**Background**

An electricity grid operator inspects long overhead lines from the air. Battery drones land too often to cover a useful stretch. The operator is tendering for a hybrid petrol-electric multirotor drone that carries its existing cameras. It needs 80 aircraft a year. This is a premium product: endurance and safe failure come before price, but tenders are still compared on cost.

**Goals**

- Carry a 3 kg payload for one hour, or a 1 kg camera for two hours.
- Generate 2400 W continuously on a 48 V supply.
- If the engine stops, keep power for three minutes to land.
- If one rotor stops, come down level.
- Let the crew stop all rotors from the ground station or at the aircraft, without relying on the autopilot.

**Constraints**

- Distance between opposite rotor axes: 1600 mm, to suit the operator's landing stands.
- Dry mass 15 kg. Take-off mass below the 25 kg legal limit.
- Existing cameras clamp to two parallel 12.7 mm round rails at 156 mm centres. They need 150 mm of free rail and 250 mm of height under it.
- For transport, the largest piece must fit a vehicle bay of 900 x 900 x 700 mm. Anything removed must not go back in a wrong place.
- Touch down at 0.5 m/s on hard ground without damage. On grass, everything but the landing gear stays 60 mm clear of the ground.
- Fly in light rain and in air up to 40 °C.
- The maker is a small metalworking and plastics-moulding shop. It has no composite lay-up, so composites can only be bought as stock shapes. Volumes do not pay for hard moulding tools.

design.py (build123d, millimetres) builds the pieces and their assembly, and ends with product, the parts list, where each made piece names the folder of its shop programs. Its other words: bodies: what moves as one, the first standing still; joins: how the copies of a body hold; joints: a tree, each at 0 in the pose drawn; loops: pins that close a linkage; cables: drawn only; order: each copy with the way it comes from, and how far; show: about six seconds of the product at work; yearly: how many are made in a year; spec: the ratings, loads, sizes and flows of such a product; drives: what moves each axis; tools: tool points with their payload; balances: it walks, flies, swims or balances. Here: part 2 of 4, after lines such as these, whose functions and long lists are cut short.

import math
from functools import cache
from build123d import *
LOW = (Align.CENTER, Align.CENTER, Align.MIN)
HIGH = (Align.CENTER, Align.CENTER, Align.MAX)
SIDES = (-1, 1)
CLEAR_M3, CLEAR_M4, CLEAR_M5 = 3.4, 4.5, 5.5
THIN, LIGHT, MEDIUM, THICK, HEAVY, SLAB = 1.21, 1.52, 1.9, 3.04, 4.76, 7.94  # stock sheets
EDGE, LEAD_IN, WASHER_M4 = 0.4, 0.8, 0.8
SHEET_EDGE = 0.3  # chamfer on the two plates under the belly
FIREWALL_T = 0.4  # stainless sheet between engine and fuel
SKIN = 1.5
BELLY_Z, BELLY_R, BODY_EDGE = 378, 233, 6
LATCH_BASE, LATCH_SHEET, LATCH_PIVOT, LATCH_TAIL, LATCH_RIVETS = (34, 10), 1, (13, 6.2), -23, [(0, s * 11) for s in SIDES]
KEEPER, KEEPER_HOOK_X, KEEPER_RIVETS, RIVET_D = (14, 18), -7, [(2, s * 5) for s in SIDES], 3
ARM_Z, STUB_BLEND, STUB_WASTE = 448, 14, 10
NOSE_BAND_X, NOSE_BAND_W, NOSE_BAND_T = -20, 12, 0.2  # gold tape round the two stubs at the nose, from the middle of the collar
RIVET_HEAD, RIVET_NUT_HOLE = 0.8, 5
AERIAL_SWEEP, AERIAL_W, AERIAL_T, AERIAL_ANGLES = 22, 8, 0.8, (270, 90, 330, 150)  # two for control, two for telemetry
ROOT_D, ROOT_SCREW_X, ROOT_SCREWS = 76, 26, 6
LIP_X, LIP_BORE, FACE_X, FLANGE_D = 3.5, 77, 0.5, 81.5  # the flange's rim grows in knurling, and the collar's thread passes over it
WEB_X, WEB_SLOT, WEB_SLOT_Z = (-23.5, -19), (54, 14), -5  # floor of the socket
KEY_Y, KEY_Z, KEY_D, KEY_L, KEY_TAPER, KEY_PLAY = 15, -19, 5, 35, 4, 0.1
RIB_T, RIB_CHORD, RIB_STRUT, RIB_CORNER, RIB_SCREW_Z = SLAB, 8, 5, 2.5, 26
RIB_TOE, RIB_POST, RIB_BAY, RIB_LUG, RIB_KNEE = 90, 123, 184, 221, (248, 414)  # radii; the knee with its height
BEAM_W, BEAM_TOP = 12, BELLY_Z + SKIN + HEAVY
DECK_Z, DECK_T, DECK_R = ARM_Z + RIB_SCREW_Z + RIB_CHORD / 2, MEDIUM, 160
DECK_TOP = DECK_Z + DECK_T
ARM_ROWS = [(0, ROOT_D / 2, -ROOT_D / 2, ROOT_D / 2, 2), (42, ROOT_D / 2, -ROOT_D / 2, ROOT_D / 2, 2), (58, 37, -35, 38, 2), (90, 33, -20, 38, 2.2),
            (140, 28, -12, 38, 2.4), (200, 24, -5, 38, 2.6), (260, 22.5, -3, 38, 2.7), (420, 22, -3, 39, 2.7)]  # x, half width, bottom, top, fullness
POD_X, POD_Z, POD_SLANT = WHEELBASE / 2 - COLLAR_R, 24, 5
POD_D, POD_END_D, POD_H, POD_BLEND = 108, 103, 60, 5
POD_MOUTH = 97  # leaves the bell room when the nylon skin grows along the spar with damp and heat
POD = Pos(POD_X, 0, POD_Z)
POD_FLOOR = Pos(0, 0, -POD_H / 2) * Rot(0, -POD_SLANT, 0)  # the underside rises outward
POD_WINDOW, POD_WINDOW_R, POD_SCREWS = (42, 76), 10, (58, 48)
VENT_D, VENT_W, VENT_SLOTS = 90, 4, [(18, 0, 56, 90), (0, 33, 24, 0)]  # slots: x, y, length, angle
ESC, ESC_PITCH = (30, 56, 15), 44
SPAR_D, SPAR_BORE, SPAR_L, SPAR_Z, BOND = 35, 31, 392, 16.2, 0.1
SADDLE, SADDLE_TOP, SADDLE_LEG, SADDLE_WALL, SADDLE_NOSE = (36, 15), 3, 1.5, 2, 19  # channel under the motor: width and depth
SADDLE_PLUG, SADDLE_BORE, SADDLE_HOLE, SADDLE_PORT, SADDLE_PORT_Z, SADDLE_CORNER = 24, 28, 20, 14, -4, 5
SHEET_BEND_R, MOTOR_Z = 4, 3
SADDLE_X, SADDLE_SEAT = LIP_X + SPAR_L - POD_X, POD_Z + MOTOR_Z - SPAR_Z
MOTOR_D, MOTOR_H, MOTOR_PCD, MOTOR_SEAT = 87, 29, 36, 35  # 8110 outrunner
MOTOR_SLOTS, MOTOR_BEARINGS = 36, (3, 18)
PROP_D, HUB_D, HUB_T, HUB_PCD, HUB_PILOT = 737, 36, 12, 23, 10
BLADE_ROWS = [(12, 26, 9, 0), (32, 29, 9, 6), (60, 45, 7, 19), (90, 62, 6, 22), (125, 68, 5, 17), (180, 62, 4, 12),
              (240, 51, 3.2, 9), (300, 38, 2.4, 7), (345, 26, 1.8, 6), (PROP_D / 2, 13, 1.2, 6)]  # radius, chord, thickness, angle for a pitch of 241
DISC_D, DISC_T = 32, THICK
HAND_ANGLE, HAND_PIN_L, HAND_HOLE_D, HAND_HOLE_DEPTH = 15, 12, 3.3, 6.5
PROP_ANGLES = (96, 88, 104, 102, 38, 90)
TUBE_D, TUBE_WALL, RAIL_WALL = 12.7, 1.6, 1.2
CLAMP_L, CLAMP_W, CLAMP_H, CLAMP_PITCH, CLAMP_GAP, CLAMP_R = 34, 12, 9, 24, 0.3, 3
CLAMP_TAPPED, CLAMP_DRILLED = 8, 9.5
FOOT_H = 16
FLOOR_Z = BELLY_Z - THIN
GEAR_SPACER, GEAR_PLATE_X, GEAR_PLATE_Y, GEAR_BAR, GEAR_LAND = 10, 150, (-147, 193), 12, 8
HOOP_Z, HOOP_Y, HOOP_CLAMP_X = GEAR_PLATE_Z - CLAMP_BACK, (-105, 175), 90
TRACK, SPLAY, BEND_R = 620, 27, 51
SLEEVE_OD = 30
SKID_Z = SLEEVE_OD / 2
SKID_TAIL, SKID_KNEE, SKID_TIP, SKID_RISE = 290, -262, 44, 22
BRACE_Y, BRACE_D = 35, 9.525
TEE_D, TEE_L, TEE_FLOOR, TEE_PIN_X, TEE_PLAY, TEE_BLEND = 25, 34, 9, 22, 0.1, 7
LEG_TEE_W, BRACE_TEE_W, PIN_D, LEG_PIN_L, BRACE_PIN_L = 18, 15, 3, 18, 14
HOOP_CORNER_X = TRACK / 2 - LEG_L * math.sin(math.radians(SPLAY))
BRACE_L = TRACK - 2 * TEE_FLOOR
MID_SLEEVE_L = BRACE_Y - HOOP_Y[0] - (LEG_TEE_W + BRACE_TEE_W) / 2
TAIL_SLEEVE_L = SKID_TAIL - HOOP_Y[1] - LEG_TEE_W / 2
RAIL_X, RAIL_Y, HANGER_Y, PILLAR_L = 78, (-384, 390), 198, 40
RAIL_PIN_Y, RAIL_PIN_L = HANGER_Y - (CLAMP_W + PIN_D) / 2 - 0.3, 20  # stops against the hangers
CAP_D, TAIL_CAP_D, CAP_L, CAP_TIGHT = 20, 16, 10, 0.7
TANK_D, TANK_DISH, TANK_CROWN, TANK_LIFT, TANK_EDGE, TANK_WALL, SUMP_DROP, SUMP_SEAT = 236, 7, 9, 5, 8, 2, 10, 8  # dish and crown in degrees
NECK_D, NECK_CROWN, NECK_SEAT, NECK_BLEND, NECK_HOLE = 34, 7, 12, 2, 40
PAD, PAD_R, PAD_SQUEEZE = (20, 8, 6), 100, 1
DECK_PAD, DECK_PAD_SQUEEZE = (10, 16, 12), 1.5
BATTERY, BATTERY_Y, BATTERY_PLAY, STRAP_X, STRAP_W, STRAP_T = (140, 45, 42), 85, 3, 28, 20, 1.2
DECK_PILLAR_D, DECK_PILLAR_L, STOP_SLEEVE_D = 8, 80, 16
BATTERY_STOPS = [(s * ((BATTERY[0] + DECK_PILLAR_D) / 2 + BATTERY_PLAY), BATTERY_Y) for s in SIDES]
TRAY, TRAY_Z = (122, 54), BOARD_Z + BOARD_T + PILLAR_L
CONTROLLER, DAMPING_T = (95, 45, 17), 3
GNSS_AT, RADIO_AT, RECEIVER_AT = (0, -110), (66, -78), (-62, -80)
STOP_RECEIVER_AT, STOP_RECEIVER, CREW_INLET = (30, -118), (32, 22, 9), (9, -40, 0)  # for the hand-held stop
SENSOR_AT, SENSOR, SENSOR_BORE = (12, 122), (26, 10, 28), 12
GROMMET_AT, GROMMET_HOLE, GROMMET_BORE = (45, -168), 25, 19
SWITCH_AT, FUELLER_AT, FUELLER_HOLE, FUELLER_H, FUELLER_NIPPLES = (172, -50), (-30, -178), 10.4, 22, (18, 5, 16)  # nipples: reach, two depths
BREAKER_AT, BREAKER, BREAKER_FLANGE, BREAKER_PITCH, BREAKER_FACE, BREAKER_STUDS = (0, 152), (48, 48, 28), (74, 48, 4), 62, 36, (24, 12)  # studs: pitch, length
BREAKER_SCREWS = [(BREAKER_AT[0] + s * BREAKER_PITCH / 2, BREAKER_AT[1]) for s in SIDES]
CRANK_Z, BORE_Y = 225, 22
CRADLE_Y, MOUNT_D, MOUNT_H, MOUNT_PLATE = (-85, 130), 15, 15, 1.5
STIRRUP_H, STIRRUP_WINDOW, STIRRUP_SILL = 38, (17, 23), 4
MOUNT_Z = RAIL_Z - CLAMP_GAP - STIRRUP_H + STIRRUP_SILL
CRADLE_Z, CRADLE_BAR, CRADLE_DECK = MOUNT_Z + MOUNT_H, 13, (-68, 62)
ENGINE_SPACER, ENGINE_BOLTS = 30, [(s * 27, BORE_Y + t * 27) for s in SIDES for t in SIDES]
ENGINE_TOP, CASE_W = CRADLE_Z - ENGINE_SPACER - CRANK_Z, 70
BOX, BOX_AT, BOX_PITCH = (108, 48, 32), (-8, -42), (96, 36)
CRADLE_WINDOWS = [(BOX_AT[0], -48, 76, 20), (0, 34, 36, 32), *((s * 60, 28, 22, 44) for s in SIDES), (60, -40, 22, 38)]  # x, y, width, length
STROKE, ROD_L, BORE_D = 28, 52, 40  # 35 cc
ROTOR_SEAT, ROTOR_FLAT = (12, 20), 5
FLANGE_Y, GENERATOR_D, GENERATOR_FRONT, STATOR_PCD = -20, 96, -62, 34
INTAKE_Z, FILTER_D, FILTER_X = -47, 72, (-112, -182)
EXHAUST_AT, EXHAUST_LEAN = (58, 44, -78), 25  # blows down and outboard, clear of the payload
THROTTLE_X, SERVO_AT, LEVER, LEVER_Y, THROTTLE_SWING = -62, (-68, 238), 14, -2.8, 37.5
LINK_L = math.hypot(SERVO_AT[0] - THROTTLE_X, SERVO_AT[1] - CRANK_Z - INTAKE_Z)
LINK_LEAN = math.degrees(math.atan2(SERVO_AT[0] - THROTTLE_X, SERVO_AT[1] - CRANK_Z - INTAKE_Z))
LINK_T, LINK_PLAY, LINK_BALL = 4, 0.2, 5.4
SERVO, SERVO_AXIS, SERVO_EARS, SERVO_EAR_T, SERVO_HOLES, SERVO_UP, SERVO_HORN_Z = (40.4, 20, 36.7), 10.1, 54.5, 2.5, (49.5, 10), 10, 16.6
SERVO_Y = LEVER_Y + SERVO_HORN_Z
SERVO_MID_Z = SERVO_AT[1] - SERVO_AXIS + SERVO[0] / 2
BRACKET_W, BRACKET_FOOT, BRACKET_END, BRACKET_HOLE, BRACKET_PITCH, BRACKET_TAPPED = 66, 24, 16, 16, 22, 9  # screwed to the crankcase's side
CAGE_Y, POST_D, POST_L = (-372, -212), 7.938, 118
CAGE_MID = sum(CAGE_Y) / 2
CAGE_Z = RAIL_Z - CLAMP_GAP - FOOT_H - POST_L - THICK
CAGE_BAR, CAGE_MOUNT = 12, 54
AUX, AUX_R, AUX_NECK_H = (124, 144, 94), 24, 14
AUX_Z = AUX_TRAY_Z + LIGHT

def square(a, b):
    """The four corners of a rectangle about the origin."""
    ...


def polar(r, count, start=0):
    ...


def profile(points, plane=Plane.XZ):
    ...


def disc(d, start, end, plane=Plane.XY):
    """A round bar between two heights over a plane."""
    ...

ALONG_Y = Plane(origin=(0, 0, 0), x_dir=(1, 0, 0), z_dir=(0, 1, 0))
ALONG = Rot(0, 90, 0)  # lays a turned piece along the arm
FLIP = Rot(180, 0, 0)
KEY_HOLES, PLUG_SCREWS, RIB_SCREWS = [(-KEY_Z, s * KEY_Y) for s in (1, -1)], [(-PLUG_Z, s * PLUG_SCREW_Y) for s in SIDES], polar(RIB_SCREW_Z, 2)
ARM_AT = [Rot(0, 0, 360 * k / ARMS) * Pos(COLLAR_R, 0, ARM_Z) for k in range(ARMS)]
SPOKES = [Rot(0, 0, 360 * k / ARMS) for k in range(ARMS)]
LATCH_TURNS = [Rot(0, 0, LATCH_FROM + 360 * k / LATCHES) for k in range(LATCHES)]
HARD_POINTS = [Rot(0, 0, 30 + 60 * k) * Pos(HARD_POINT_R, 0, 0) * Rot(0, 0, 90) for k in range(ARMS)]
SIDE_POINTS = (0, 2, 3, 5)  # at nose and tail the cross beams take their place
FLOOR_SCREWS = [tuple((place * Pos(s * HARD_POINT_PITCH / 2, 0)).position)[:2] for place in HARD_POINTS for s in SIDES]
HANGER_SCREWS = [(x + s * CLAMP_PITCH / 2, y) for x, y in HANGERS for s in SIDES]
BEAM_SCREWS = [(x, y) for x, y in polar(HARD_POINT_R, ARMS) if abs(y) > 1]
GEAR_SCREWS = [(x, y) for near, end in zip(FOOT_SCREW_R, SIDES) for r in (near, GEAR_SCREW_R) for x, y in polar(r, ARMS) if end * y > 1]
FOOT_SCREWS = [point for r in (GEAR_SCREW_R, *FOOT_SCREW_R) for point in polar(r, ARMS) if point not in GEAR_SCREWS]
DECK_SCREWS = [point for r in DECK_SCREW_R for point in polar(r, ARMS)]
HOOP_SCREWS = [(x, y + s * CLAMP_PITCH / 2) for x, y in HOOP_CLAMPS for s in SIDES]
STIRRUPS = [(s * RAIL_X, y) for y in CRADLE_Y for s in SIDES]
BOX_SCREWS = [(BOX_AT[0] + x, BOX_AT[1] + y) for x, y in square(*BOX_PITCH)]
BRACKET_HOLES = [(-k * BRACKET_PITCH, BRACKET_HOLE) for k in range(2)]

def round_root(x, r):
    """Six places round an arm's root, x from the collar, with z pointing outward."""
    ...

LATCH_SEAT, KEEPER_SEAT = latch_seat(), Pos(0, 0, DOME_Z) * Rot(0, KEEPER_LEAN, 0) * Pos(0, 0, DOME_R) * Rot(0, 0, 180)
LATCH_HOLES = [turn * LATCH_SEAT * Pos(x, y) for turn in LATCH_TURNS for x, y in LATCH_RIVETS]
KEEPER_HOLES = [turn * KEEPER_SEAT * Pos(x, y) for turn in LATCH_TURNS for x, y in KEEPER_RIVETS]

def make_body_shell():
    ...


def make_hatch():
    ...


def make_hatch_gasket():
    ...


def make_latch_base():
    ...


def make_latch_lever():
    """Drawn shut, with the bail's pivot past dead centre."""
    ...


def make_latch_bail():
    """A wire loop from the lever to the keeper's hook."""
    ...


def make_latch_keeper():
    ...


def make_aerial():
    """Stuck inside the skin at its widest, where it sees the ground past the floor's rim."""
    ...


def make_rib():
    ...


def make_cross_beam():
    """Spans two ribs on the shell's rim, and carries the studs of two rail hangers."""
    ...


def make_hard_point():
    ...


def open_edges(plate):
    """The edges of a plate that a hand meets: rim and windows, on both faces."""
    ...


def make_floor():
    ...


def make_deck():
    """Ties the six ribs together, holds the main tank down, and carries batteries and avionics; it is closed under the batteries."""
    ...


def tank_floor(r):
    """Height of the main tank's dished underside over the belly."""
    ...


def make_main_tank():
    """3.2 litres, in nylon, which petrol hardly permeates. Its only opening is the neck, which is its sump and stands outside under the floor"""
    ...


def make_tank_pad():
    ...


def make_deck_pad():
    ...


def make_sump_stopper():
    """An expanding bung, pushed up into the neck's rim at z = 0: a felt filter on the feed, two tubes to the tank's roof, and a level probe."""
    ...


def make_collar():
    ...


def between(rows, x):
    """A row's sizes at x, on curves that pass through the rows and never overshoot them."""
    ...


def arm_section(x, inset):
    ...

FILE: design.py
@cache
def arm_form(inset=0):
    """The arm and its pod as they leave the mould; with inset, the room inside."""
    start, r_mid, r_end, top = LIP_X - STUB_WASTE + inset, POD_D / 2 - inset, POD_END_D / 2 - inset, POD_H / 2 - inset
    with BuildPart() as form:
        loft([arm_section(start + k * (ARM_ROWS[-1][0] - start) / 30, inset) for k in range(31)])
        with BuildPart(mode=Mode.PRIVATE) as pod:
            with BuildSketch(Plane.XZ):
                with BuildLine():
                    Polyline((r_end, top), (0, top), (0, -top - 8), (r_end - 1.5, -top - 8))
                    ThreePointArc((r_end - 1.5, -top - 8), (r_mid, 0), (r_end, top))
                make_face()
            revolve(axis=Axis.Z)
            split(bisect_by=Plane(POD_FLOOR).offset(inset))
            fillet(pod.faces().filter_by(GeomType.PLANE).edges(), BODY_EDGE - inset)
        with Locations(POD):
            add(pod.part)
        fillet(form.edges().filter_by(GeomType.BSPLINE).filter_by(lambda e: POD_X - POD_D < e.bounding_box().min.X and e.bounding_box().max.X < POD_X - POD_D / 4 and e.bounding_box().size.Y > 5), POD_BLEND + inset)
    return form.part


def make_arm():
    with BuildPart() as arm:
        add(arm_form())
        add(arm_form(SKIN), mode=Mode.SUBTRACT)
        split(bisect_by=Plane.YZ.offset(LIP_X))
        with Locations(POD):
            Cylinder(POD_MOUTH / 2, POD_H, align=LOW, mode=Mode.SUBTRACT)
        with BuildSketch(Plane(POD * POD_FLOOR)):
            RectangleRounded(*POD_WINDOW, POD_WINDOW_R)
            with Locations(*square(*POD_SCREWS)):
                Circle(RIVET_NUT_HOLE / 2)
        extrude(amount=SKIN + 1, both=True, mode=Mode.SUBTRACT)
        with Locations(*round_root(ROOT_SCREW_X, ROOT_D / 2)):
            Cylinder(CLEAR_M4 / 2, 4 * SKIN, mode=Mode.SUBTRACT)
    return arm.part


def make_spar():
    with BuildPart() as spar:
        Cylinder(SPAR_D / 2, SPAR_L, align=LOW)
        Hole(SPAR_BORE / 2)
    return spar.part


def make_motor_saddle():
    """A channel under the motor with a hollow plug for the spar; the origin is where their axes cross. The leads pass its end wall."""
    (width, depth), root, plug = SADDLE, SADDLE_X + SADDLE_WALL, SPAR_BORE - 2 * BOND
    with BuildPart() as saddle:
        add(disc(plug, SADDLE_X - SADDLE_PLUG, SADDLE_X, Plane.YZ))
        chamfer(saddle.edges().sort_by(Axis.X)[0], EDGE)
        add(disc(SPAR_D, SADDLE_X, root, Plane.YZ))
        with Locations((root, 0, SADDLE_SEAT)):
            Box(SADDLE_NOSE - root, width, depth, align=(Align.MIN, Align.CENTER, Align.MAX))
        with BuildSketch(Plane.XY.offset(SADDLE_SEAT - SADDLE_TOP)):
            with Locations((root + SADDLE_WALL, 0)):
                RectangleRounded(POD_D, width - 2 * SADDLE_LEG, SADDLE_CORNER, align=(Align.MIN, Align.CENTER))
        extrude(amount=-depth, mode=Mode.SUBTRACT)
        add(disc(SADDLE_BORE, SADDLE_X - SADDLE_PLUG, SADDLE_X, Plane.YZ), mode=Mode.SUBTRACT)
        add(disc(SADDLE_PORT, SADDLE_X, root + 2 * SADDLE_WALL, Plane.YZ).moved(Pos(0, 0, SADDLE_PORT_Z)), mode=Mode.SUBTRACT)
        with Locations((0, 0, SADDLE_SEAT)):
            Hole(SADDLE_HOLE / 2, SADDLE_TOP)
            with PolarLocations(MOTOR_PCD / 2, 4, 45):
                Hole(CLEAR_M4 / 2, SADDLE_TOP)
    return saddle.part


def make_vent_plate():
    with BuildPart() as plate:
        with BuildSketch():
            Circle(VENT_D / 2)
            with Locations(*square(*POD_SCREWS), *polar(ESC_PITCH / 2, 2, 90)):
                Circle(CLEAR_M3 / 2, mode=Mode.SUBTRACT)
            for x, y, length, angle in VENT_SLOTS:
                with Locations((x, y), (-x, -y)):
                    SlotOverall(length, VENT_W, rotation=angle, mode=Mode.SUBTRACT)
        extrude(amount=LIGHT)
    return plate.part


def make_speed_controller():
    with BuildPart() as case:
        Box(*ESC, align=LOW)
        fillet(case.edges().filter_by(Axis.Z), 3)
        with Locations((0, 0, ESC[2])), GridLocations(4, 0, 6, 1):
            Box(2.4, ESC[1] - 16, 6, mode=Mode.SUBTRACT)
        with PolarLocations(ESC_PITCH / 2, 2, 90):
            Cylinder(3 / 2, 6, align=LOW, mode=Mode.SUBTRACT)
    return case.part


def make_motor_base():
    low, high = MOTOR_BEARINGS
    with BuildPart() as base:
        revolve(profile([(12, 0), (25, 0), (25, 6), (15, 6), (15, high + 5), (12, high + 5), (12, high), (11, high), (11, low + 5), (12, low + 5)]), Axis.Z)
        with PolarLocations(MOTOR_PCD / 2, 4, 45):
            Cylinder(4 / 2, 6, align=LOW, mode=Mode.SUBTRACT)
    return base.part


def wound_core(bore, outer, teeth, low, high):
    """A toothed lamination stack on a plain bored hub, with a coil on each tooth."""
    yoke, pitch = outer / 2 - 11, math.pi * (outer - 20) / teeth
    with BuildPart() as core:
        with BuildSketch(Plane.XY.offset(low)):
            Circle(yoke)
            with PolarLocations(yoke, teeth):
                Rectangle(21.8, pitch / 2)
            Circle(bore / 2, mode=Mode.SUBTRACT)
        extrude(amount=high - low)
        with Locations((0, 0, (low + high) / 2)), PolarLocations(yoke + 5, teeth):
            Box(8, pitch * 0.9, high - low + 5)
    return core.part


def make_motor_stator():
    with BuildPart() as stator:
        add(wound_core(30, MOTOR_D - 7, MOTOR_SLOTS, 10, 20))
        with PolarLocations(21.5, 6):
            Cylinder(4.5, 2 * MOTOR_H, mode=Mode.SUBTRACT)
    return stator.part


def make_motor_bell():
    r = MOTOR_D / 2
    with BuildPart() as bell:
        revolve(profile([(4, 2), (7.5, 2), (7.5, 23), (8.5, 23), (8.5, 25), (r - 2, 25), (r - 2, 21), (r - 3.1, 21), (r - 3.1, 9), (r - 1.5, 9), (r - 1.5, 7), (r, 7),
                         (r, MOTOR_H - 3), (r - 3, MOTOR_H), (HUB_D / 2 - 2, MOTOR_H), (HUB_D / 2 - 2, MOTOR_SEAT), (HUB_PILOT / 2, MOTOR_SEAT),
                         (HUB_PILOT / 2, MOTOR_SEAT + 5), (HUB_PILOT / 2 - 1, MOTOR_SEAT + 6), (0, MOTOR_SEAT + 6), (0, 24), (4, 24)]), Axis.Z)
        with BuildSketch(Plane.XY.offset(24)):
            with PolarLocations(29, 8):
                RectangleRounded(17, 13, 4)
        extrude(amount=MOTOR_H, mode=Mode.SUBTRACT)
        with Locations((0, 0, MOTOR_SEAT)), Locations(*polar(HUB_PCD / 2, 2, HAND_ANGLE), *polar(HUB_PCD / 2, 2, -HAND_ANGLE)):
            Hole(PIN_D / 2, HAND_PIN_L / 2)
        with Locations((0, 0, MOTOR_SEAT)), PolarLocations(HUB_PCD / 2, 4, 45):
            Hole(3 / 2, 8)
    return bell.part


def blade_section(r):
    """A cambered aerofoil whose leading edge faces +y."""
    chord, thickness, angle = between(BLADE_ROWS, r)
    grown = min(1, r / 90) ** 2
    plane = Plane(origin=(r, 0, HUB_T / 2), x_dir=Vector(0, 1, 0).rotate(Axis.X, angle), z_dir=(1, 0, 0))
    points = [plane.from_local_coords((chord * (c / 2 - 0.06 * grown), 0.45 * thickness * s * (1 + 0.5 * c) + 0.04 * chord * grown * (0.5 - c * c))) for c, s in polar(1, 12)]
    return Face(Wire([Edge.make_spline(half, parameters=list(range(7))) for half in (points[:7], points[6:] + points[:1])]))


@cache
def make_propeller_ccw():
    root = BLADE_ROWS[0][0]
    with BuildPart() as prop:
        blade = loft([blade_section(root + k * (PROP_D / 2 - root) / 22) for k in range(23)])
        add(blade.rotate(Axis.Z, 180))
        Cylinder(HUB_D / 2 + 2, HUB_T, align=LOW)
        Cylinder(HUB_PILOT / 2 + 0.03, HUB_T, align=LOW, mode=Mode.SUBTRACT)
        with PolarLocations(HUB_PCD / 2, 4, 45):
            Cylinder(3.2 / 2, HUB_T, align=LOW, mode=Mode.SUBTRACT)
        with PolarLocations(HUB_PCD / 2, 2, HAND_ANGLE):
            Cylinder(HAND_HOLE_D / 2, HAND_HOLE_DEPTH, align=LOW, mode=Mode.SUBTRACT)
    return prop.part


def make_propeller_cw():
    with BuildPart() as prop:
        add(mirror(make_propeller_ccw(), Plane.XZ, mode=Mode.PRIVATE))
    return prop.part


def make_clamp_disc():
    with BuildPart() as clamp:
        Cylinder(DISC_D / 2, DISC_T, align=LOW)
        Hole(HUB_PILOT / 2)
        with PolarLocations(HUB_PCD / 2, 4, 45):
            Hole(CLEAR_M3 / 2)
    return clamp.part


# ================================================================ landing gear and rails

def tube_along(path, d, bore):
    with BuildPart() as tube:
        with BuildSketch(Plane(origin=path @ 0, z_dir=path % 0)):
            Circle(d / 2)
            Circle(bore / 2, mode=Mode.SUBTRACT)
        sweep(path=path)
    return tube.part


def leg_point(side, from_skid):
    """A point of a leg in the hoop's own frame, whose origin is the middle of its top."""
    return Vector(side * (TRACK / 2 - from_skid * math.sin(math.radians(SPLAY))), 0, SKID_Z - HOOP_Z + from_skid * math.cos(math.radians(SPLAY)))


def make_leg_hoop():
    with BuildLine() as path:
        FilletPolyline(leg_point(-1, TEE_FLOOR), (-HOOP_CORNER_X, 0, 0), (HOOP_CORNER_X, 0, 0), leg_point(1, TEE_FLOOR), radius=BEND_R)
    with BuildPart() as hoop:
        add(tube_along(path.wire(), TUBE_D, TUBE_D - 2 * TUBE_WALL))
        with Locations(*[leg_point(s, TEE_PIN_X) for s in SIDES]):
            Cylinder(PIN_D / 2, 2 * TUBE_D, rotation=(90, 0, 0), mode=Mode.SUBTRACT)
    return hoop.part


def skid_path(start):
    with BuildLine() as path:
        Line((0, start, 0), (0, SKID_KNEE, 0))
        rise = math.radians(SKID_RISE)
        knee = TangentArc((0, SKID_KNEE, 0), (0, SKID_KNEE - BEND_R * math.sin(rise), BEND_R * (1 - math.cos(rise))), tangent=(0, -1, 0))
        Line(knee @ 1, knee @ 1 + (knee % 1) * SKID_TIP)
    return path.wire()


def make_skid():
    return tube_along(skid_path(SKID_TAIL), TUBE_D, TUBE_D - 2 * TUBE_WALL)


def make_nose_sleeve():
    with BuildPart() as sleeve:
        add(tube_along(skid_path(HOOP_Y[0] - LEG_TEE_W / 2), SLEEVE_OD, TUBE_D))
        ends = sleeve.faces().filter_by(GeomType.PLANE).sort_by(Axis.Y)
        fillet(ends[0].outer_wire().edges(), 7)
        fillet(sleeve.faces().filter_by(GeomType.PLANE).sort_by(Axis.Y)[-1].outer_wire().edges(), 3)
    return sleeve.part


def straight_sleeve(length, end_r):
    with BuildPart() as sleeve:
        Cylinder(SLEEVE_OD / 2, length, align=LOW)
        fillet(sleeve.edges().sort_by(Axis.Z)[0], 3)
        fillet(sleeve.edges().sort_by(Axis.Z)[-1], end_r)
        Hole(TUBE_D / 2)
    return sleeve.part


def make_middle_sleeve():
    return straight_sleeve(MID_SLEEVE_L, 3)


def make_tail_sleeve():
    return straight_sleeve(TAIL_SLEEVE_L, 7)


def make_brace():
    with BuildPart() as brace:
        Cylinder(BRACE_D / 2, BRACE_L)
        Hole(BRACE_D / 2 - RAIL_WALL)
        with Locations(*[(0, 0, s * (TRACK / 2 - TEE_PIN_X)) for s in SIDES]):
            Cylinder(PIN_D / 2, 2 * BRACE_D, rotation=(90, 0, 0), mode=Mode.SUBTRACT)
    return brace.part


def make_rail():
    with BuildPart() as rail:
        Cylinder(TUBE_D / 2, RAIL_Y[1] - RAIL_Y[0], align=LOW)
        Hole(TUBE_D / 2 - RAIL_WALL)
        with Locations(*[(0, 0, s * RAIL_PIN_Y - RAIL_Y[0]) for s in SIDES]):
            Cylinder(PIN_D / 2, 2 * TUBE_D, rotation=(0, 90, 0), mode=Mode.SUBTRACT)
    return rail.part


def rail_cap(d):
    with BuildPart() as cap:
        add(disc(d, -CAP_L / 2, CAP_L / 2))
        fillet(cap.edges().sort_by(Axis.Z)[0], 3)
        add(disc(TUBE_D - CAP_TIGHT, 0, CAP_L), mode=Mode.SUBTRACT)
    return cap.part


def make_rail_cap():
    return rail_cap(CAP_D)


def make_tail_cap():
    return rail_cap(TAIL_CAP_D)


def tee_outline(width):
    with BuildSketch() as outline:
        Circle(TEE_D / 2)
        Rectangle(TEE_L, width, align=(Align.MIN, Align.CENTER))
        fillet(outline.vertices().filter_by(lambda v: 0 < v.X < TEE_D), TEE_BLEND)
    return outline.sketch


def tee(width, tube):
    """An eye round the skid, with a socket for a tube, a hole for its pin and a set screw."""
    with BuildPart() as fitting:
        extrude(tee_outline(width), amount=width / 2, both=True)
        chamfer(fitting.faces().filter_by(Plane.XY).edges(), LEAD_IN)
        Hole((TUBE_D + TEE_PLAY) / 2)
        add(disc(round(tube + TEE_PLAY, 1), TEE_FLOOR, TEE_L, Plane.YZ), mode=Mode.SUBTRACT)
        with Locations((TEE_PIN_X, 0)):
            Hole(PIN_D / 2)
        add(disc(4, -TEE_D, 0, Plane.YZ), mode=Mode.SUBTRACT)
    return fitting.part


def make_leg_tee():
    return tee(LEG_TEE_W, TUBE_D)


def make_brace_tee():
    return tee(BRACE_TEE_W, BRACE_D)


def gear_plate_outline():
    front, rear = GEAR_PLATE_Y
    side, back = min(abs(x) for x, _ in GEAR_SCREWS) - GEAR_LAND, min(y for _, y in GEAR_SCREWS if y > 0) - GEAR_BAR
    with BuildSketch() as outline:
        with Locations((0, (front + rear) / 2)):
            RectangleRounded(2 * GEAR_PLATE_X, rear - front, 14)
        with BuildSketch(mode=Mode.PRIVATE) as window:
            with Locations((0, (front + rear) / 2)):
                Rectangle(2 * side, rear - front - 2 * GEAR_BAR)
            with Locations((0, (HOOP_Y[0] + 18 + back) / 2)):
                Rectangle(2 * (GEAR_PLATE_X - GEAR_BAR), back - HOOP_Y[0] - 18)
            fillet(window.vertices(), 10)
        add(window.sketch, mode=Mode.SUBTRACT)
        with Locations(*[(s * (GEAR_PLATE_X - 26), y) for s in SIDES for y in (front + 30, rear - 30)]):
            SlotOverall(38, 26, rotation=90, mode=Mode.SUBTRACT)
        for places, d in ((GEAR_SCREWS, CLEAR_M4), (HOOP_SCREWS, CLEAR_M3)):
            with Locations(*places):
                Circle(d / 2, mode=Mode.SUBTRACT)
    return outline.sketch


def make_gear_plate():
    with BuildPart() as plate:
        extrude(gear_plate_outline(), amount=THICK)
        chamfer(open_edges(plate), SHEET_EDGE)
    return plate.part


def clamp_outline(height):
    """Half a tube clamp seen along the tube, whose axis is the origin; the back lies toward -y."""
    with BuildSketch() as outline:
        with Locations((0, -CLAMP_GAP)):
            Rectangle(CLAMP_L, height, align=(Align.CENTER, Align.MAX))
        fillet(outline.vertices().group_by(Axis.Y)[0], CLAMP_R / 2)
        Circle(TUBE_D / 2, mode=Mode.SUBTRACT)
    return outline.sketch


def clamp_holes(d, depth):
    return [disc(d, -CLAMP_GAP - depth, 0, ALONG_Y).moved(Pos(s * CLAMP_PITCH / 2, 0)) for s in SIDES]


def make_tube_clamp():
    with BuildPart() as clamp:
        extrude(clamp_outline(CLAMP_H), amount=CLAMP_W / 2, both=True)
        add(clamp_holes(CLEAR_M3, CLAMP_H), mode=Mode.SUBTRACT)
    return clamp.part


def make_cage_foot():
    with BuildPart() as foot:
        extrude(clamp_outline(FOOT_H), amount=CLAMP_W / 2, both=True)
        add(clamp_holes(3, CLAMP_TAPPED) + clamp_holes(2.5, CLAMP_DRILLED), mode=Mode.SUBTRACT)
        add(disc(4, -CLAMP_GAP - FOOT_H, 0, ALONG_Y), mode=Mode.SUBTRACT)
    return foot.part


def stirrup_window():
    with BuildSketch() as window:
        with Locations((0, STIRRUP_SILL - CLAMP_GAP - STIRRUP_H + STIRRUP_WINDOW[1] / 2)):
            Rectangle(*STIRRUP_WINDOW)
            with GridLocations(STIRRUP_WINDOW[0], 0, 2, 1):
                Rectangle(2 * CLAMP_R, STIRRUP_WINDOW[1])
        fillet(window.vertices(), CLAMP_R)
    return window.sketch


def make_stirrup():
    """Hangs from a rail; a rubber mount stands in its window and bears a finger of the cradle."""
    with BuildPart() as stirrup:
        extrude(clamp_outline(STIRRUP_H), amount=CLAMP_W / 2, both=True)
        extrude(stirrup_window(), amount=CLAMP_W, both=True, mode=Mode.SUBTRACT)
        add(clamp_holes(3, CLAMP_TAPPED) + clamp_holes(2.5, CLAMP_DRILLED), mode=Mode.SUBTRACT)
        add(disc(CLEAR_M4, -STIRRUP_H - 1, -STIRRUP_H / 2, ALONG_Y), mode=Mode.SUBTRACT)
    return stirrup.part


# ================================================================ generator set

def make_firewall():
    """Lies on the cradle and closes its windows toward the sump."""
    front, rear = CRADLE_DECK
    with BuildPart() as sheet:
        with BuildSketch():
            with Locations((0, (front + rear) / 2)):
                RectangleRounded(2 * RAIL_X + CRADLE_BAR, rear - front, 6)
            for places, d in ((ENGINE_BOLTS, CLEAR_M5), (BOX_SCREWS, CLEAR_M3)):
                with Locations(*places):
                    Circle(d / 2, mode=Mode.SUBTRACT)
        extrude(amount=FIREWALL_T)
    return sheet.part


def make_cradle():
    front, rear = CRADLE_DECK
    with BuildPart() as cradle:
        with BuildSketch() as web:
            with Locations((0, sum(CRADLE_Y) / 2)), GridLocations(2 * RAIL_X, 0, 2, 1):
                SlotCenterToCenter(CRADLE_Y[1] - CRADLE_Y[0], CRADLE_BAR, rotation=90)
            with Locations((0, (front + rear) / 2)):
                Rectangle(2 * RAIL_X, rear - front)
            fillet(web.vertices().filter_by(lambda v: min(abs(v.Y - front), abs(v.Y - rear)) < 0.1), 6)
            for x, y, w, h in CRADLE_WINDOWS:
                with Locations((x, y)):
                    RectangleRounded(w, h, 8, mode=Mode.SUBTRACT)
            for places, d in ((STIRRUPS, CLEAR_M4), (ENGINE_BOLTS, CLEAR_M5), (BOX_SCREWS, CLEAR_M3)):
                with Locations(*places):
                    Circle(d / 2, mode=Mode.SUBTRACT)
        extrude(amount=THICK)
    return cradle.part


BRACKET_DROP = -SERVO_AT[0] - CASE_W / 2
BRACKET_SEAT = Pos(-CASE_W / 2, SERVO_Y, SERVO_MID_Z - CRANK_Z) * ALONG  # from the crank's axis
BRACKET_SCREWS = [BRACKET_SEAT * Pos(x, y) * FLIP for x, y in BRACKET_HOLES]


def make_servo_bracket():
    """Its foot lies under z = 0, and the servo's ears bear on y = 0."""
    with BuildPart() as bracket:
        with BuildSketch(Plane.YZ) as side:
            Polygon((0, 0), (0, -BRACKET_DROP - BRACKET_END), (THICK, -BRACKET_DROP - BRACKET_END), (THICK, -THICK), (BRACKET_FOOT, -THICK), (BRACKET_FOOT, 0), align=None)
            fillet(side.vertices().sort_by_distance((THICK, -THICK))[0], SHEET_BEND_R)
            fillet(side.vertices().sort_by_distance((0, 0))[0], SHEET_BEND_R + THICK)
        extrude(amount=BRACKET_W / 2, both=True)
        with BuildSketch(Plane.XZ):
            with Locations((0, -BRACKET_DROP)):
                Rectangle(SERVO[0] + 0.5, SERVO[1] + 0.5)
                with Locations(*square(*SERVO_HOLES)):
                    Circle(CLEAR_M3 / 2)
        extrude(amount=-THICK, mode=Mode.SUBTRACT)
        with Locations(*BRACKET_HOLES):
            Hole(CLEAR_M4 / 2, THICK)
    return bracket.part


CYLINDER = Plane(origin=(0, BORE_Y, 0))
INTAKE = Plane(origin=(0, BORE_Y, INTAKE_Z), x_dir=(0, 1, 0), z_dir=(1, 0, 0))
COVER_SCREWS = [Rot(0, 45 + 90 * k, 0) * Pos(0, FLANGE_Y + 3.5, GENERATOR_D / 2) for k in range(4)]


def make_crankcase():
    with BuildPart() as case:
        add(disc(68, FLANGE_Y, BORE_Y + 40, ALONG_Y))
        add(disc(GENERATOR_D - 5, FLANGE_Y, FLANGE_Y + 7, ALONG_Y))
        with BuildSketch(Plane.XY.offset(10)):
            with Locations((0, BORE_Y)):
                RectangleRounded(CASE_W, CASE_W, 8)
        extrude(amount=ENGINE_TOP - 10)
        with Locations((0, BORE_Y, -20)):
            Box(56, 56, 16, align=HIGH)
        for d, start, end in ((60, BORE_Y - 14, BORE_Y + 14), (28, BORE_Y - 22, BORE_Y + 22), (22, FLANGE_Y, BORE_Y + 40)):
            add(disc(d, start, end, ALONG_Y), mode=Mode.SUBTRACT)
        add(disc(BORE_D, -40, -15, CYLINDER), mode=Mode.SUBTRACT)
        with Locations((0, BORE_Y, ENGINE_TOP)):
            Box(38, 54, 36, mode=Mode.SUBTRACT)
        with Locations(*[(x, y, ENGINE_TOP) for x, y in ENGINE_BOLTS]):
            Hole(5 / 2, 12)
        for x, z in polar(STATOR_PCD / 2, 3, 90):
            add(disc(4, FLANGE_Y, FLANGE_Y + 9, ALONG_Y).moved(Pos(x, 0, z)), mode=Mode.SUBTRACT)
        with Locations(*COVER_SCREWS):
            Hole(3 / 2, 10)
        with Locations(*BRACKET_SCREWS):
            Hole(4 / 2, BRACKET_TAPPED)
    return case.part


def make_cylinder():
    with BuildPart() as cylinder:
        add(disc(46, -104, -36, CYLINDER))
        with Locations(*[(0, BORE_Y, -43.5 - 5 * k) for k in range(12)]):
            Box(64, 62, 1.8, align=HIGH)
        with Locations((0, BORE_Y, INTAKE_Z)):
            Box(88, 24, 20)
        add(disc(14, -44, 44, INTAKE), mode=Mode.SUBTRACT)
        add(disc(BORE_D, -92, -30, CYLINDER), mode=Mode.SUBTRACT)
        add(disc(10, -110, -90, CYLINDER), mode=Mode.SUBTRACT)
    return cylinder.part


def make_engine_cowl():
    """The cylinder's cowl with a window to the front, and the fan housing behind it."""
    back = BORE_Y + 40
    with BuildPart() as cowl:
        with Locations((0, BORE_Y + 12, -38)):
            Box(76, 93, 70, align=HIGH)
        fillet(cowl.edges().filter_by(Axis.Z), 8)
        fillet(cowl.faces().sort_by(Axis.Z)[0].edges(), 5)
        with Locations((0, BORE_Y + 12, -38)):
            Box(68, 88, 67, align=HIGH, mode=Mode.SUBTRACT)
        with Locations((6, FLANGE_Y + 8, -50)):
            Box(46, 8, 30, align=HIGH, mode=Mode.SUBTRACT)
        with BuildPart(mode=Mode.PRIVATE) as scroll:
            add(disc(116, back, back + 38, ALONG_Y))
            fillet(scroll.edges().sort_by(Axis.Y)[-1], 8)
        add(scroll.part)
        add(disc(106, back + 2, back + 35, ALONG_Y), mode=Mode.SUBTRACT)
        add(disc(36, back, back + 40, ALONG_Y), mode=Mode.SUBTRACT)
        with BuildSketch(ALONG_Y.offset(back + 34)):
            with PolarLocations(36, 18):
                SlotOverall(24, 4.5)
        extrude(amount=5, mode=Mode.SUBTRACT)
        with Locations((0, back + 2, -52)):
            Box(56, 24, 24, mode=Mode.SUBTRACT)
        with Locations((0, BORE_Y, INTAKE_Z)):
            Box(90, 25, 21, mode=Mode.SUBTRACT)
        add(disc(24, -115, -100, CYLINDER), mode=Mode.SUBTRACT)
    return cowl.part


def make_crankshaft():
    """Drawn at bottom dead centre, with its pin uppermost, and with the fan and starter cone."""
    back = BORE_Y + 40
    with BuildPart() as crank:
        for s in SIDES:
            add(disc(52, BORE_Y + s * 5, BORE_Y + s * 13, ALONG_Y))
        add(disc(10, BORE_Y - 5, BORE_Y + 5, ALONG_Y).moved(Pos(0, 0, STROKE / 2)))
        add(disc(12, -40, BORE_Y - 13, ALONG_Y))
        with Locations((0, FLANGE_Y - sum(ROTOR_SEAT) / 2, ROTOR_FLAT)):  # flat that drives the generator
            Box(12, ROTOR_SEAT[1] - ROTOR_SEAT[0], 2, align=LOW, mode=Mode.SUBTRACT)
        add(disc(8, -59, -40, ALONG_Y))
        add(disc(12, BORE_Y + 13, back + 42, ALONG_Y))
        add(disc(92, back + 5, back + 15, ALONG_Y))
        with BuildSketch(ALONG_Y.offset(back + 15)):
            with PolarLocations(35, 12):
                Rectangle(20, 2, rotation=20)
        extrude(amount=15)
        with Locations(Plane(origin=(0, back + 41, 0), z_dir=(0, 1, 0))):
            Cone(15, 8, 20, align=LOW)
    return crank.part


def make_connecting_rod():
    with BuildPart() as rod:
        with BuildSketch(ALONG_Y):
            Circle(9)
            with Locations((0, ROD_L / 2)):
                Rectangle(8, ROD_L)
            with Locations((0, ROD_L)):
                Circle(7)
                Circle(4.03, mode=Mode.SUBTRACT)
            Circle(5.03, mode=Mode.SUBTRACT)
        extrude(amount=4.7, both=True)
    return rod.part


def make_piston():
    with BuildPart() as piston:
        add(disc(BORE_D - 0.08, -22, 8))
        add(disc(BORE_D - 6, -16, 8), mode=Mode.SUBTRACT)
        add(disc(8, 2 - BORE_D / 2, BORE_D / 2 - 2, ALONG_Y))
        for s in SIDES:
            add(disc(13, s * 5, s * (BORE_D / 2 - 2), ALONG_Y))
    return piston.part


def make_spark_plug():  # M10 x 1
    with BuildPart() as plug:
        add(disc(10, -104, -92, CYLINDER))
        with BuildSketch(CYLINDER.offset(-104)):
            RegularPolygon(8, 6, major_radius=False)
        extrude(amount=-10)
        add(disc(10, -132, -114, CYLINDER))
    return plug.part


def make_plug_cap():
    with BuildPart() as cap:
        add(disc(17, -146, -126, CYLINDER))
        fillet(cap.edges().sort_by(Axis.Z)[0], 4)
        add(disc(10, -16, 0, Plane.YZ).moved(Pos(0, BORE_Y, -138)))
        add(disc(10, -132, -120, CYLINDER), mode=Mode.SUBTRACT)
    return cap.part


def make_silencer():
    with BuildPart() as can:
        with BuildSketch(ALONG_Y.offset(BORE_Y + 3)) as side:
            Polygon((44, -18), (88, -18), (88, 20), (74, 85), (44, 85), align=None)
            fillet(side.vertices(), 9)
        extrude(amount=36, both=True)
        fillet(can.faces().filter_by(Plane.XZ).edges(), 6)
        with Locations(Pos(*EXHAUST_AT) * Rot(0, 180 - EXHAUST_LEAN, 0)):
            Cylinder(8, 18, align=LOW)
            Cylinder(7, 18, align=LOW, mode=Mode.SUBTRACT)
        add(disc(14, 44, 70, INTAKE), mode=Mode.SUBTRACT)
    return can.part


def make_carburettor():
    with BuildPart() as carb:
        with Locations((-66, BORE_Y, INTAKE_Z)):
            Box(44, 38, 34)
        fillet(carb.edges().filter_by(Axis.X), 4)
        add(disc(26, -100, -88, INTAKE))
        with Locations((-70, BORE_Y, INTAKE_Z - 17)):
            Cylinder(13, 5, align=HIGH)
            with Locations((0, 0, -5)):
                Sphere(9)
        for z in (-6, 6):  # nipples for feed and primer return
            add(disc(4, BORE_Y - 27, BORE_Y, ALONG_Y).moved(Pos(-84, 0, INTAKE_Z + z - 6)))
        add(disc(14, -100, -44, INTAKE), mode=Mode.SUBTRACT)
        add(disc(4.06, 0, BORE_Y + 15, ALONG_Y).moved(Pos(THROTTLE_X, 0, INTAKE_Z)), mode=Mode.SUBTRACT)
    return carb.part


def lever_sketch(hub):
    with BuildSketch() as lever:
        Circle(hub / 2)
        with Locations((-LEVER / 2, 0)):
            SlotCenterToCenter(LEVER, 7)
        with Locations((-LEVER, 0)):
            Circle(3 / 2, mode=Mode.SUBTRACT)
    return lever.sketch


def make_throttle_valve():
    """Lever, spindle and butterfly; the lever's outer face is z = 0."""
    with BuildPart() as valve:
        extrude(lever_sketch(9), amount=-5)
        add(disc(4, LEVER_Y - BORE_Y - 14, 0))
        with Locations(Pos(0, 0, LEVER_Y - BORE_Y) * Rot(0, 0, 45 + LINK_LEAN) * ALONG):
            Cylinder(6.8, 0.8)
    return valve.part

def make_filter_base():
    with BuildPart() as base:
        add(disc(FILTER_D, FILTER_X[0], -100, INTAKE))
        fillet(base.edges().sort_by(Axis.X)[-1], 4)
        add(disc(14, FILTER_X[0], -100, INTAKE), mode=Mode.SUBTRACT)
    return base.part


def make_filter_foam():
    with BuildPart() as foam:
        add(disc(FILTER_D, *FILTER_X, INTAKE))
        fillet(foam.edges().filter_by(GeomType.CIRCLE), 2)
        add(disc(FILTER_D - 26, *FILTER_X, INTAKE), mode=Mode.SUBTRACT)
    return foam.part


def make_filter_cap():
    with BuildPart() as cap:
        add(disc(FILTER_D - 3, FILTER_X[1] - 5, FILTER_X[1], INTAKE))
        fillet(cap.edges().sort_by(Axis.X)[0], 3)
        add(disc(FILTER_D - 30, FILTER_X[1] - 5, FILTER_X[1] - 3.5, INTAKE), mode=Mode.SUBTRACT)
    return cap.part


GENERATOR = Pos(0, FLANGE_Y, CRANK_Z) * Rot(90, 0, 0)  # z points forward from the crankcase


def make_generator_stator():
    with BuildPart() as stator:
        add(wound_core(22, 76, 12, 7, 21))
        add(disc(44, 0, 7))
        add(disc(22, 0, 7), mode=Mode.SUBTRACT)
        with Locations((0, 0, 21)), PolarLocations(STATOR_PCD / 2, 3, 90):
            CounterBoreHole(CLEAR_M4 / 2, 4, 8)
    return stator.part


def make_generator_rotor():
    with BuildPart() as rotor:
        start, end = ROTOR_SEAT
        revolve(profile([(6, start), (9.5, start), (9.5, 26), (39, 26), (39, 5), (43, 5), (43, 30), (4, 30), (4, end), (6, end)]), Axis.Z)
        with Locations((0, ROTOR_FLAT + 1.02, start)):
            Box(8, 2, end - start, align=LOW)
        with PolarLocations(26, 6):
            Cylinder(8, 80, mode=Mode.SUBTRACT)
    return rotor.part


def make_generator_cover():
    r, front = GENERATOR_D / 2, FLANGE_Y - GENERATOR_FRONT
    with BuildPart() as cover:
        revolve(profile([(r - 2.45, -7), (r, -7), (r, front - 3), (r - 3, front), (19, front), (17, front + 2), (0, front + 2), (0, front - 1), (17, front - 1), (17, front - 3), (r - 2.45, front - 3)]), Axis.Z)
        with BuildSketch(Plane.XY.offset(front - 4)):
            for ring in (24, 31, 38):
                add(Face(Wire.make_circle(ring + 1.5), [Wire.make_circle(ring - 1.5)]))
            with PolarLocations(r / 2, 6, 30):
                Rectangle(r, 5, mode=Mode.SUBTRACT)
        extrude(amount=5, mode=Mode.SUBTRACT)
        with Locations((0, 0, front / 2)), PolarLocations(r, 28):
            Box(2.4, 4, front - 10, mode=Mode.SUBTRACT)
        with Locations(*[Rot(0, 0, 45 + 90 * k) * Pos(r, 0, -3.5) * ALONG for k in range(4)]):
            Cylinder(CLEAR_M3 / 2, 8, mode=Mode.SUBTRACT)
        with Locations(Pos(0, r, 2.5) * Rot(90, 0, 0)):  # outlet for the three phases
            Box(14, 4.6, 8, mode=Mode.SUBTRACT)
    return cover.part


def make_control_box():
    with BuildPart() as box:
        Box(*BOX, align=HIGH)
        fillet(box.edges().filter_by(Axis.Z), 4)
        with Locations((0, -BOX[1] / 2, -BOX[2] / 2)), GridLocations(6, 0, 14, 1):
            Box(3, 4, BOX[2] - 10, mode=Mode.SUBTRACT)
        with Locations(*square(*BOX_PITCH)):
            Hole(3 / 2, 8)
    return box.part


def make_servo_case():
    mid = SERVO_AXIS - SERVO[0] / 2
    with BuildPart() as case:
        with Locations((mid, 0, SERVO_UP)):
            Box(*SERVO, align=HIGH)
        fillet(case.edges().filter_by(Axis.Z), 1)
        with BuildSketch():
            with Locations((mid, 0)):
                RectangleRounded(SERVO_EARS, SERVO[1], 1.6)
                with Locations(*square(*SERVO_HOLES)):
                    Circle(4.4 / 2, mode=Mode.SUBTRACT)
        extrude(amount=SERVO_EAR_T)
        add(disc(13, SERVO_UP, SERVO_UP + 1.4))
        add(disc(6, SERVO_UP - 4, SERVO_UP + 2), mode=Mode.SUBTRACT)
    return case.part


def make_servo_horn():
    with BuildPart() as horn:
        extrude(lever_sketch(10), amount=-5)
        add(disc(5.9, SERVO_UP - 3.8 - SERVO_HORN_Z, 0))
    return horn.part


def make_throttle_link():
    with BuildPart() as link:
        add(disc(3, 4, LINK_L - 4, ALONG_Y))
        for y, way in ((0, 1), (LINK_L, -1)):
            with Locations((0, y)):
                Cylinder(4.5, LINK_T)
                with Locations((0, way * 7)):
                    Box(4.6, 12, LINK_T)
                Sphere(LINK_BALL / 2 + 0.02, mode=Mode.SUBTRACT)
    return link.part


def make_link_ball():
    with BuildPart() as ball:
        Sphere(LINK_BALL / 2)
        Cylinder(LINK_BALL, LINK_T + 2 * LINK_PLAY, mode=Mode.INTERSECT)
        Hole(3.05 / 2)
    return ball.part


def make_mount_plate():
    with BuildPart() as plate:
        Cylinder(MOUNT_D / 2 - 0.3, MOUNT_PLATE, align=LOW)
        Cylinder(3.1, 6, align=LOW)
        Cylinder(4 / 2, 5, align=LOW, mode=Mode.SUBTRACT)
    return plate.part


def make_mount_rubber():
    with BuildPart() as rubber:
        add(disc(MOUNT_D, MOUNT_PLATE, MOUNT_H - MOUNT_PLATE))
        with Locations((0, 0, 0), (0, 0, MOUNT_H)):
            Cylinder(3.12, 12.04, mode=Mode.SUBTRACT)
    return rubber.part


# ================================================================ avionics and standard parts

def rounded_case(size, radius):
    with BuildPart() as case:
        Box(*size, align=LOW)
        fillet(case.edges().filter_by(Axis.Z), radius)
        chamfer(case.faces().sort_by(Axis.Z)[-1].edges(), 1)
    return case.part


def make_battery():
    with BuildPart() as pack:
        Box(*BATTERY, align=LOW)
        fillet(pack.edges().filter_by(Axis.X), 3)
    return pack.part


def make_flight_controller():
    with BuildPart() as unit:
        add(rounded_case(CONTROLLER, 4))
        with Locations((0, 0, CONTROLLER[2])):
            add(rounded_case((38, 38, 20), 3))
            with GridLocations(66, 10, 2, 3):
                Box(14, 5, 8, mode=Mode.SUBTRACT)
    return unit.part


def make_damping_pad():
    with BuildPart() as pad:
        with BuildSketch():
            RectangleRounded(*CONTROLLER[:2], 4)
            RectangleRounded(TRAY[0] / 2, TRAY[1] / 2, 6, mode=Mode.SUBTRACT)
        extrude(amount=DAMPING_T)
    return pad.part


def make_gnss_receiver():
    with BuildPart() as puck:
        Cylinder(25, 14, align=LOW)
        fillet(puck.edges().sort_by(Axis.Z)[-1], 6)
        add(disc(4, -7, 0))
    return puck.part


def make_telemetry_radio():
    return rounded_case((32, 54, 13), 2)


def make_current_sensor():
    with BuildPart() as sensor:
        add(rounded_case(SENSOR, 2))
        add(disc(SENSOR_BORE, -SENSOR[1], SENSOR[1], ALONG_Y).moved(Pos(0, 0, SENSOR[2] / 2)), mode=Mode.SUBTRACT)
    return sensor.part


def make_control_receiver():
    return rounded_case((42, 24, 11), 2)


def make_stop_receiver():
    return rounded_case(STOP_RECEIVER, 2)


def grommet(hole, bore):
    with BuildPart() as ring:
        r, lip = hole / 2, hole / 2 + 2.5
        revolve(profile([(bore / 2, -2), (lip - 1, -2), (lip, -0.8), (lip, 0), (r, 0), (r, THIN), (lip, THIN), (lip, THIN + 0.8), (lip - 1, THIN + 2), (bore / 2, THIN + 2)]), Axis.Z)
    return ring.part


def make_grommet():
    return grommet(GROMMET_HOLE, GROMMET_BORE)


def make_neck_grommet():
    return grommet(NECK_HOLE, NECK_D)


def make_battery_breaker():
    """Stands on the floor's upper face, with its reset lever and trip button below and its two studs above."""
    with BuildPart() as breaker:
        add(rounded_case(BREAKER, 5))
        with BuildSketch():
            RectangleRounded(*BREAKER_FLANGE[:2], 8)
            with GridLocations(BREAKER_PITCH, 0, 2, 1):
                Circle(CLEAR_M4 / 2, mode=Mode.SUBTRACT)
        extrude(amount=BREAKER_FLANGE[2])
        add(disc(BREAKER_FACE, -3, 0))
        with Locations((-8, 0, -3)):
            Cylinder(4, 4, align=HIGH)
        with Locations((6, 0, -3)):
            Box(5, 22, 4, align=HIGH)
        with Locations((0, 0, BREAKER[2])), GridLocations(BREAKER_STUDS[0], 0, 2, 1):
            Cylinder(5, BREAKER_STUDS[1], align=LOW)
    return breaker.part


def make_fuelling_valve():
    """Hangs under the floor by a solid stud and joins tank and carburettor; a probe pushed in from below shuts off the carburettor and fills or drains the tank."""
    reach, *depths = FUELLER_NIPPLES
    with BuildPart() as valve:
        add(disc(16, -FUELLER_H, 0))
        add(disc(10, 0, 7))
        with Locations(*[(0, 0, -depth) for depth in depths]):
            add(disc(4, 0, reach, ALONG_Y))
            add(disc(3, 0, reach, ALONG_Y), mode=Mode.SUBTRACT)
        add(disc(4, -FUELLER_H, -2), mode=Mode.SUBTRACT)
    return valve.part


def make_kill_switch():
    """The panel's outer face is z = 0."""
    with BuildPart() as switch:
        with Locations((0, 0, -THIN)):
            Box(13, 12, 10, align=HIGH)
        with Locations((0, 0, -THIN - 10)), GridLocations(5, 5, 2, 2):
            Box(0.8, 2, 4, align=HIGH)
        add(disc(6, -THIN, 6))
        with Locations(Pos(0, 0, 5) * Rot(0, 6, 0)):
            Cone(1.2, 1.6, 10, align=LOW)
    return switch.part


def hexagon(across, height, z=0):
    with BuildPart() as prism:
        with BuildSketch(Plane.XY.offset(z)):
            RegularPolygon(across / 2, 6, major_radius=False)
        extrude(amount=height)
    return prism.part


@cache
def cap_screw(d, length):
    head, key = {3: (5.5, 2.5), 4: (7, 3), 5: (8.5, 4)}[d]
    with BuildPart() as screw:
        add(disc(head, 0, d))
        chamfer(screw.edges().sort_by(Axis.Z)[-1], d / 10)
        add(disc(d, -length, 0))
        chamfer(screw.edges().sort_by(Axis.Z)[0], 0.12 * d)
        add(hexagon(key, d, 0.45 * d), mode=Mode.SUBTRACT)
    return screw.part


@cache
def button_screw(d, length):
    r, high, key = 0.95 * d, 0.55 * d, {3: 2, 4: 2.5}[d]
    with BuildPart() as screw:
        with BuildSketch(Plane.XZ):
            with BuildLine():
                Polyline((0.42 * d, high), (0, high), (0, -length), (0.38 * d, -length), (d / 2, 0.12 * d - length), (d / 2, 0), (r, 0), (r, 0.08 * d))
                RadiusArc((r, 0.08 * d), (0.42 * d, high), -1.1 * d)
            make_face()
        revolve(axis=Axis.Z)
        add(hexagon(key, d, 0.2 * d), mode=Mode.SUBTRACT)
    return screw.part


@cache
def set_screw(d, length):
    with BuildPart() as screw:
        add(disc(d, -length, 0))
        chamfer(screw.edges().sort_by(Axis.Z)[0], 0.12 * d)
        add(hexagon(d / 2, d, -0.55 * d), mode=Mode.SUBTRACT)
    return screw.part


@cache
def lock_nut(d):
    across, height = {3: (5.5, 4), 4: (7, 5)}[d]
    with BuildPart() as nut:
        add(hexagon(across, 0.8 * d))
        add(disc(across - 0.4, 0.8 * d, height))
        Hole(d / 2)
    return nut.part


def plain_nut(d, across, height):
    with BuildPart() as nut:
        add(hexagon(across, height))
        Hole(d / 2)
    return nut.part


def make_rotor_nut():
    return plain_nut(8, 13, 6.8)


def make_switch_nut():
    return plain_nut(6, 8, 2)


def make_valve_nut():
    return plain_nut(10, 16, 5)


def make_board_stud():
    with BuildPart() as stud:
        add(disc(3, 0, 16))
        chamfer(stud.edges().sort_by(Axis.Z)[-1], EDGE)
    return stud.part


def make_rivet_nut():
    with BuildPart() as nut:
        add(disc(8, 0, RIVET_HEAD))
        add(disc(RIVET_NUT_HOLE, -13, 0))
        add(disc(3, -11, RIVET_HEAD), mode=Mode.SUBTRACT)
    return nut.part


@cache
def sleeve(outer, bore, length):
    """Spacers, pillars, washers and spring pins."""
    with BuildPart() as part:
        Cylinder(outer / 2, length, align=LOW)
        Hole(bore / 2)
    return part.part


def make_crank_seal():  # DIN 3760 A 12 x 22 x 7, its lip as moulded
    with BuildPart() as seal:
        revolve(profile([(6.6, 0), (11.05, 0), (11.05, 7), (9.8, 7), (9.8, 1.4), (7.8, 1.4), (7.4, 5.5), (6.4, 5.5), (5.4, 4.4), (6.6, 2)]), Axis.Z)
    return seal.part


@cache
def blind_rivet(d, length):
    """As set, swelled to its hole; the upset tail is left out"""
    with BuildPart() as rivet:
        add(disc(2 * d, 0, 0.3 * d))
        chamfer(rivet.edges().sort_by(Axis.Z)[-1], 0.2 * d)
        add(disc(d, -length, 0))
    return rivet.part


def make_key_pin():
    with BuildPart() as pin:
        add(disc(KEY_D, 0, KEY_L - KEY_TAPER))
        with Locations((0, 0, KEY_L)):
            Cone(KEY_D / 2, 1, KEY_TAPER, align=HIGH)
        add(hexagon(7, 3))
        add(disc(4, -6, 0))
    return pin.part


def bearing(bore, outer, width):
    with BuildPart() as ring:
        add(sleeve(outer, bore, width))
        with BuildSketch(Plane.XY, Plane.XY.offset(width)):
            Circle(outer / 2 - (outer - bore) / 8)
            Circle(bore / 2 + (outer - bore) / 8, mode=Mode.SUBTRACT)
        extrude(amount=0.3, both=True, mode=Mode.SUBTRACT)
    return ring.part


# ================================================================ places

PODS = [arm * POD for arm in ARM_AT]
POD_FLOORS = [pod * POD_FLOOR for pod in PODS]
VENTS = [floor * Pos(0, 0, -RIVET_HEAD) for floor in POD_FLOORS]  # on the heads of the rivet nuts, so that the pod drains
LOCKS = [arm * ALONG for arm in ARM_AT]
MOTORS = [pod * Pos(0, 0, MOTOR_Z) for pod in PODS]
ROTORS = [motor * Rot(0, 0, angle) for motor, angle in zip(MOTORS, PROP_ANGLES)]
ENGINE = Pos(0, 0, CRANK_Z)
LENGTHWISE = Rot(-90, 0, 0)  # lays z along y
SKIDS = [Pos(s * TRACK / 2, 0, SKID_Z) for s in SIDES]
LEG_TEES = [skid * Pos(0, y) * Rot(0, -90 - s * SPLAY, 0) * LENGTHWISE for y in HOOP_Y for s, skid in zip(SIDES, SKIDS)]
BRACE_TEES = [skid * Pos(0, BRACE_Y) * Rot(0, -90 - s * 90, 0) * LENGTHWISE for s, skid in zip(SIDES, SKIDS)]
UNDER, OVER = Rot(90, 0, 0), Rot(-90, 0, 0)  # a clamp half under or over a tube that runs along y
MOUNTS = [Pos(x, y, MOUNT_Z) for x, y in STIRRUPS] + [Pos(x, CAGE_MID + y, CAGE_Z + THICK) for x, y in square(2 * CAGE_MOUNT, 2 * CAGE_MOUNT)]
MOUNT_SEATS = [mount * Pos(0, 0, MOUNT_H + THICK) for mount in MOUNTS[:4]] + [mount * Pos(0, 0, -THICK) * FLIP for mount in MOUNTS[4:]]
HORN = Pos(SERVO_AT[0], LEVER_Y, SERVO_AT[1]) * Rot(0, LINK_LEAN, 0) * Rot(90, 0, 0)
VALVE = Pos(THROTTLE_X, LEVER_Y, CRANK_Z + INTAKE_Z) * Rot(0, LINK_LEAN, 0) * Rot(90, 0, 0)
PIN_Z = STROKE / 2 - ROD_L
SHIELD = Pos(0, CAGE_Y[1] + POST_D / 2, CAGE_Z + THICK + POST_L / 2) * LENGTHWISE
MAIN_NECK, AUX_NECK = Pos(0, 0, BELLY_Z - SUMP_DROP), Pos(0, CAGE_MID, AUX_Z + AUX[2] + AUX_NECK_H)
RIB_PADS = [Pos(PAD_R + 2, 0, BELLY_Z + tank_floor(PAD_R + 2) - PAD[2] + PAD_SQUEEZE) * Rot(0, -TANK_DISH, 0), Pos(RIB_POST, 0, ARM_Z - PAD[0]) * Rot(0, -90, 0)]


def copies(piece, places):
    return [place * piece for place in places]


def at(points, z, turn=Location()):
    return [Pos(x, y, z) * turn for x, y in points]


def each(frames, places):
    return [frame * place for frame in frames for place in places]


if __name__ == "__main__":
    collar, clamp, middle_sleeve = make_collar(), make_tube_clamp(), make_middle_sleeve()
    assembly = Compound(children=[
        # body
        make_body_shell(),  # Body shell-1
        make_hatch(),  # Hatch-1
        make_hatch_gasket(),  # Hatch gasket-1
        *copies(make_latch_base(), each(LATCH_TURNS, [LATCH_SEAT])),  # Latch base
        *copies(make_latch_lever(), each(LATCH_TURNS, [LATCH_SEAT])),  # Latch lever
        *copies(make_latch_bail(), each(LATCH_TURNS, [LATCH_SEAT])),  # Latch bail
        *copies(make_latch_keeper(), each(LATCH_TURNS, [KEEPER_SEAT])),  # Latch keeper
        *copies(blind_rivet(RIVET_D, 5), each(LATCH_HOLES + KEEPER_HOLES, [Pos(0, 0, LATCH_SHEET)])),  # Latch rivet
        *copies(make_aerial(), [Rot(0, 0, angle) for angle in AERIAL_ANGLES]),  # Aerial
        *copies(sleeve(ROOT_D + 2 * NOSE_BAND_T, ROOT_D, NOSE_BAND_W), each(LOCKS[4:], [Pos(0, 0, NOSE_BAND_X)])),  # Nose band
        *copies(make_rib(), each(SPOKES, [Pos(0, RIB_T / 2) * Rot(90, 0, 0)])),  # Rib
        *copies(cap_screw(4, 12), each(LOCKS, at(RIB_SCREWS, WEB_X[1]))),  # Rib screw
        *copies(make_hard_point(), each([HARD_POINTS[k] for k in SIDE_POINTS], [Pos(0, 0, BELLY_Z + SKIN)])),  # Hard point
        *copies(make_cross_beam(), each(SPOKES[::3], [Pos(0, 0, BELLY_Z + SKIN)])),  # Cross beam
        *copies(make_board_stud(), at(HANGER_SCREWS, BEAM_TOP, FLIP)),  # Hanger stud
        Pos(0, 0, FLOOR_Z) * make_floor(),  # Floor-1
        *copies(button_screw(4, 8), at(FLOOR_SCREWS + FOOT_SCREWS, FLOOR_Z, FLIP)),  # Floor screw
        *copies(button_screw(4, 16), at(BEAM_SCREWS, FLOOR_Z, FLIP)),  # Beam screw
        Pos(*GROMMET_AT, FLOOR_Z) * make_grommet(),  # Grommet-1
        Pos(*SWITCH_AT, FLOOR_Z) * FLIP * make_kill_switch(),  # Kill switch-1
        Pos(*SWITCH_AT, FLOOR_Z) * FLIP * make_switch_nut(),  # Switch nut-1
        Pos(*FUELLER_AT, FLOOR_Z) * make_fuelling_valve(),  # Fuelling valve-1
        Pos(*FUELLER_AT, BELLY_Z) * make_valve_nut(),  # Valve nut-1
        Pos(*BREAKER_AT, BELLY_Z) * make_battery_breaker(),  # Battery breaker-1
        *copies(button_screw(4, 12), at(BREAKER_SCREWS, FLOOR_Z, FLIP)),  # Breaker screw
        *copies(lock_nut(4), at(BREAKER_SCREWS, BELLY_Z + BREAKER_FLANGE[2])),  # Breaker nut
        # main tank, deck and avionics
        Pos(0, 0, BELLY_Z) * make_main_tank(),  # Main tank-1
        MAIN_NECK * make_sump_stopper(),  # Sump stopper-1
        Pos(0, 0, FLOOR_Z) * make_neck_grommet(),  # Neck grommet-1
        *copies(make_tank_pad(), each(SPOKES, RIB_PADS)),  # Tank pad
        *copies(make_deck_pad(), each(SPOKES, [Pos(PAD_R, 0, DECK_Z - DECK_PAD[2])])),  # Deck pad
        Pos(0, 0, DECK_Z) * make_deck(),  # Deck-1
        *copies(button_screw(4, 8), at([GNSS_AT, *BATTERY_STOPS], DECK_Z, FLIP) + at(DECK_SCREWS, DECK_TOP)),  # Deck screw
        *copies(sleeve(DECK_PILLAR_D, 4, DECK_PILLAR_L), at([GNSS_AT, *BATTERY_STOPS], DECK_TOP)),  # Deck pillar
        *copies(sleeve(STOP_SLEEVE_D, DECK_PILLAR_D, DECK_PILLAR_L), at(BATTERY_STOPS, DECK_TOP)),  # Stop sleeve
        Pos(*SENSOR_AT, DECK_TOP) * make_current_sensor(),  # Current sensor-1
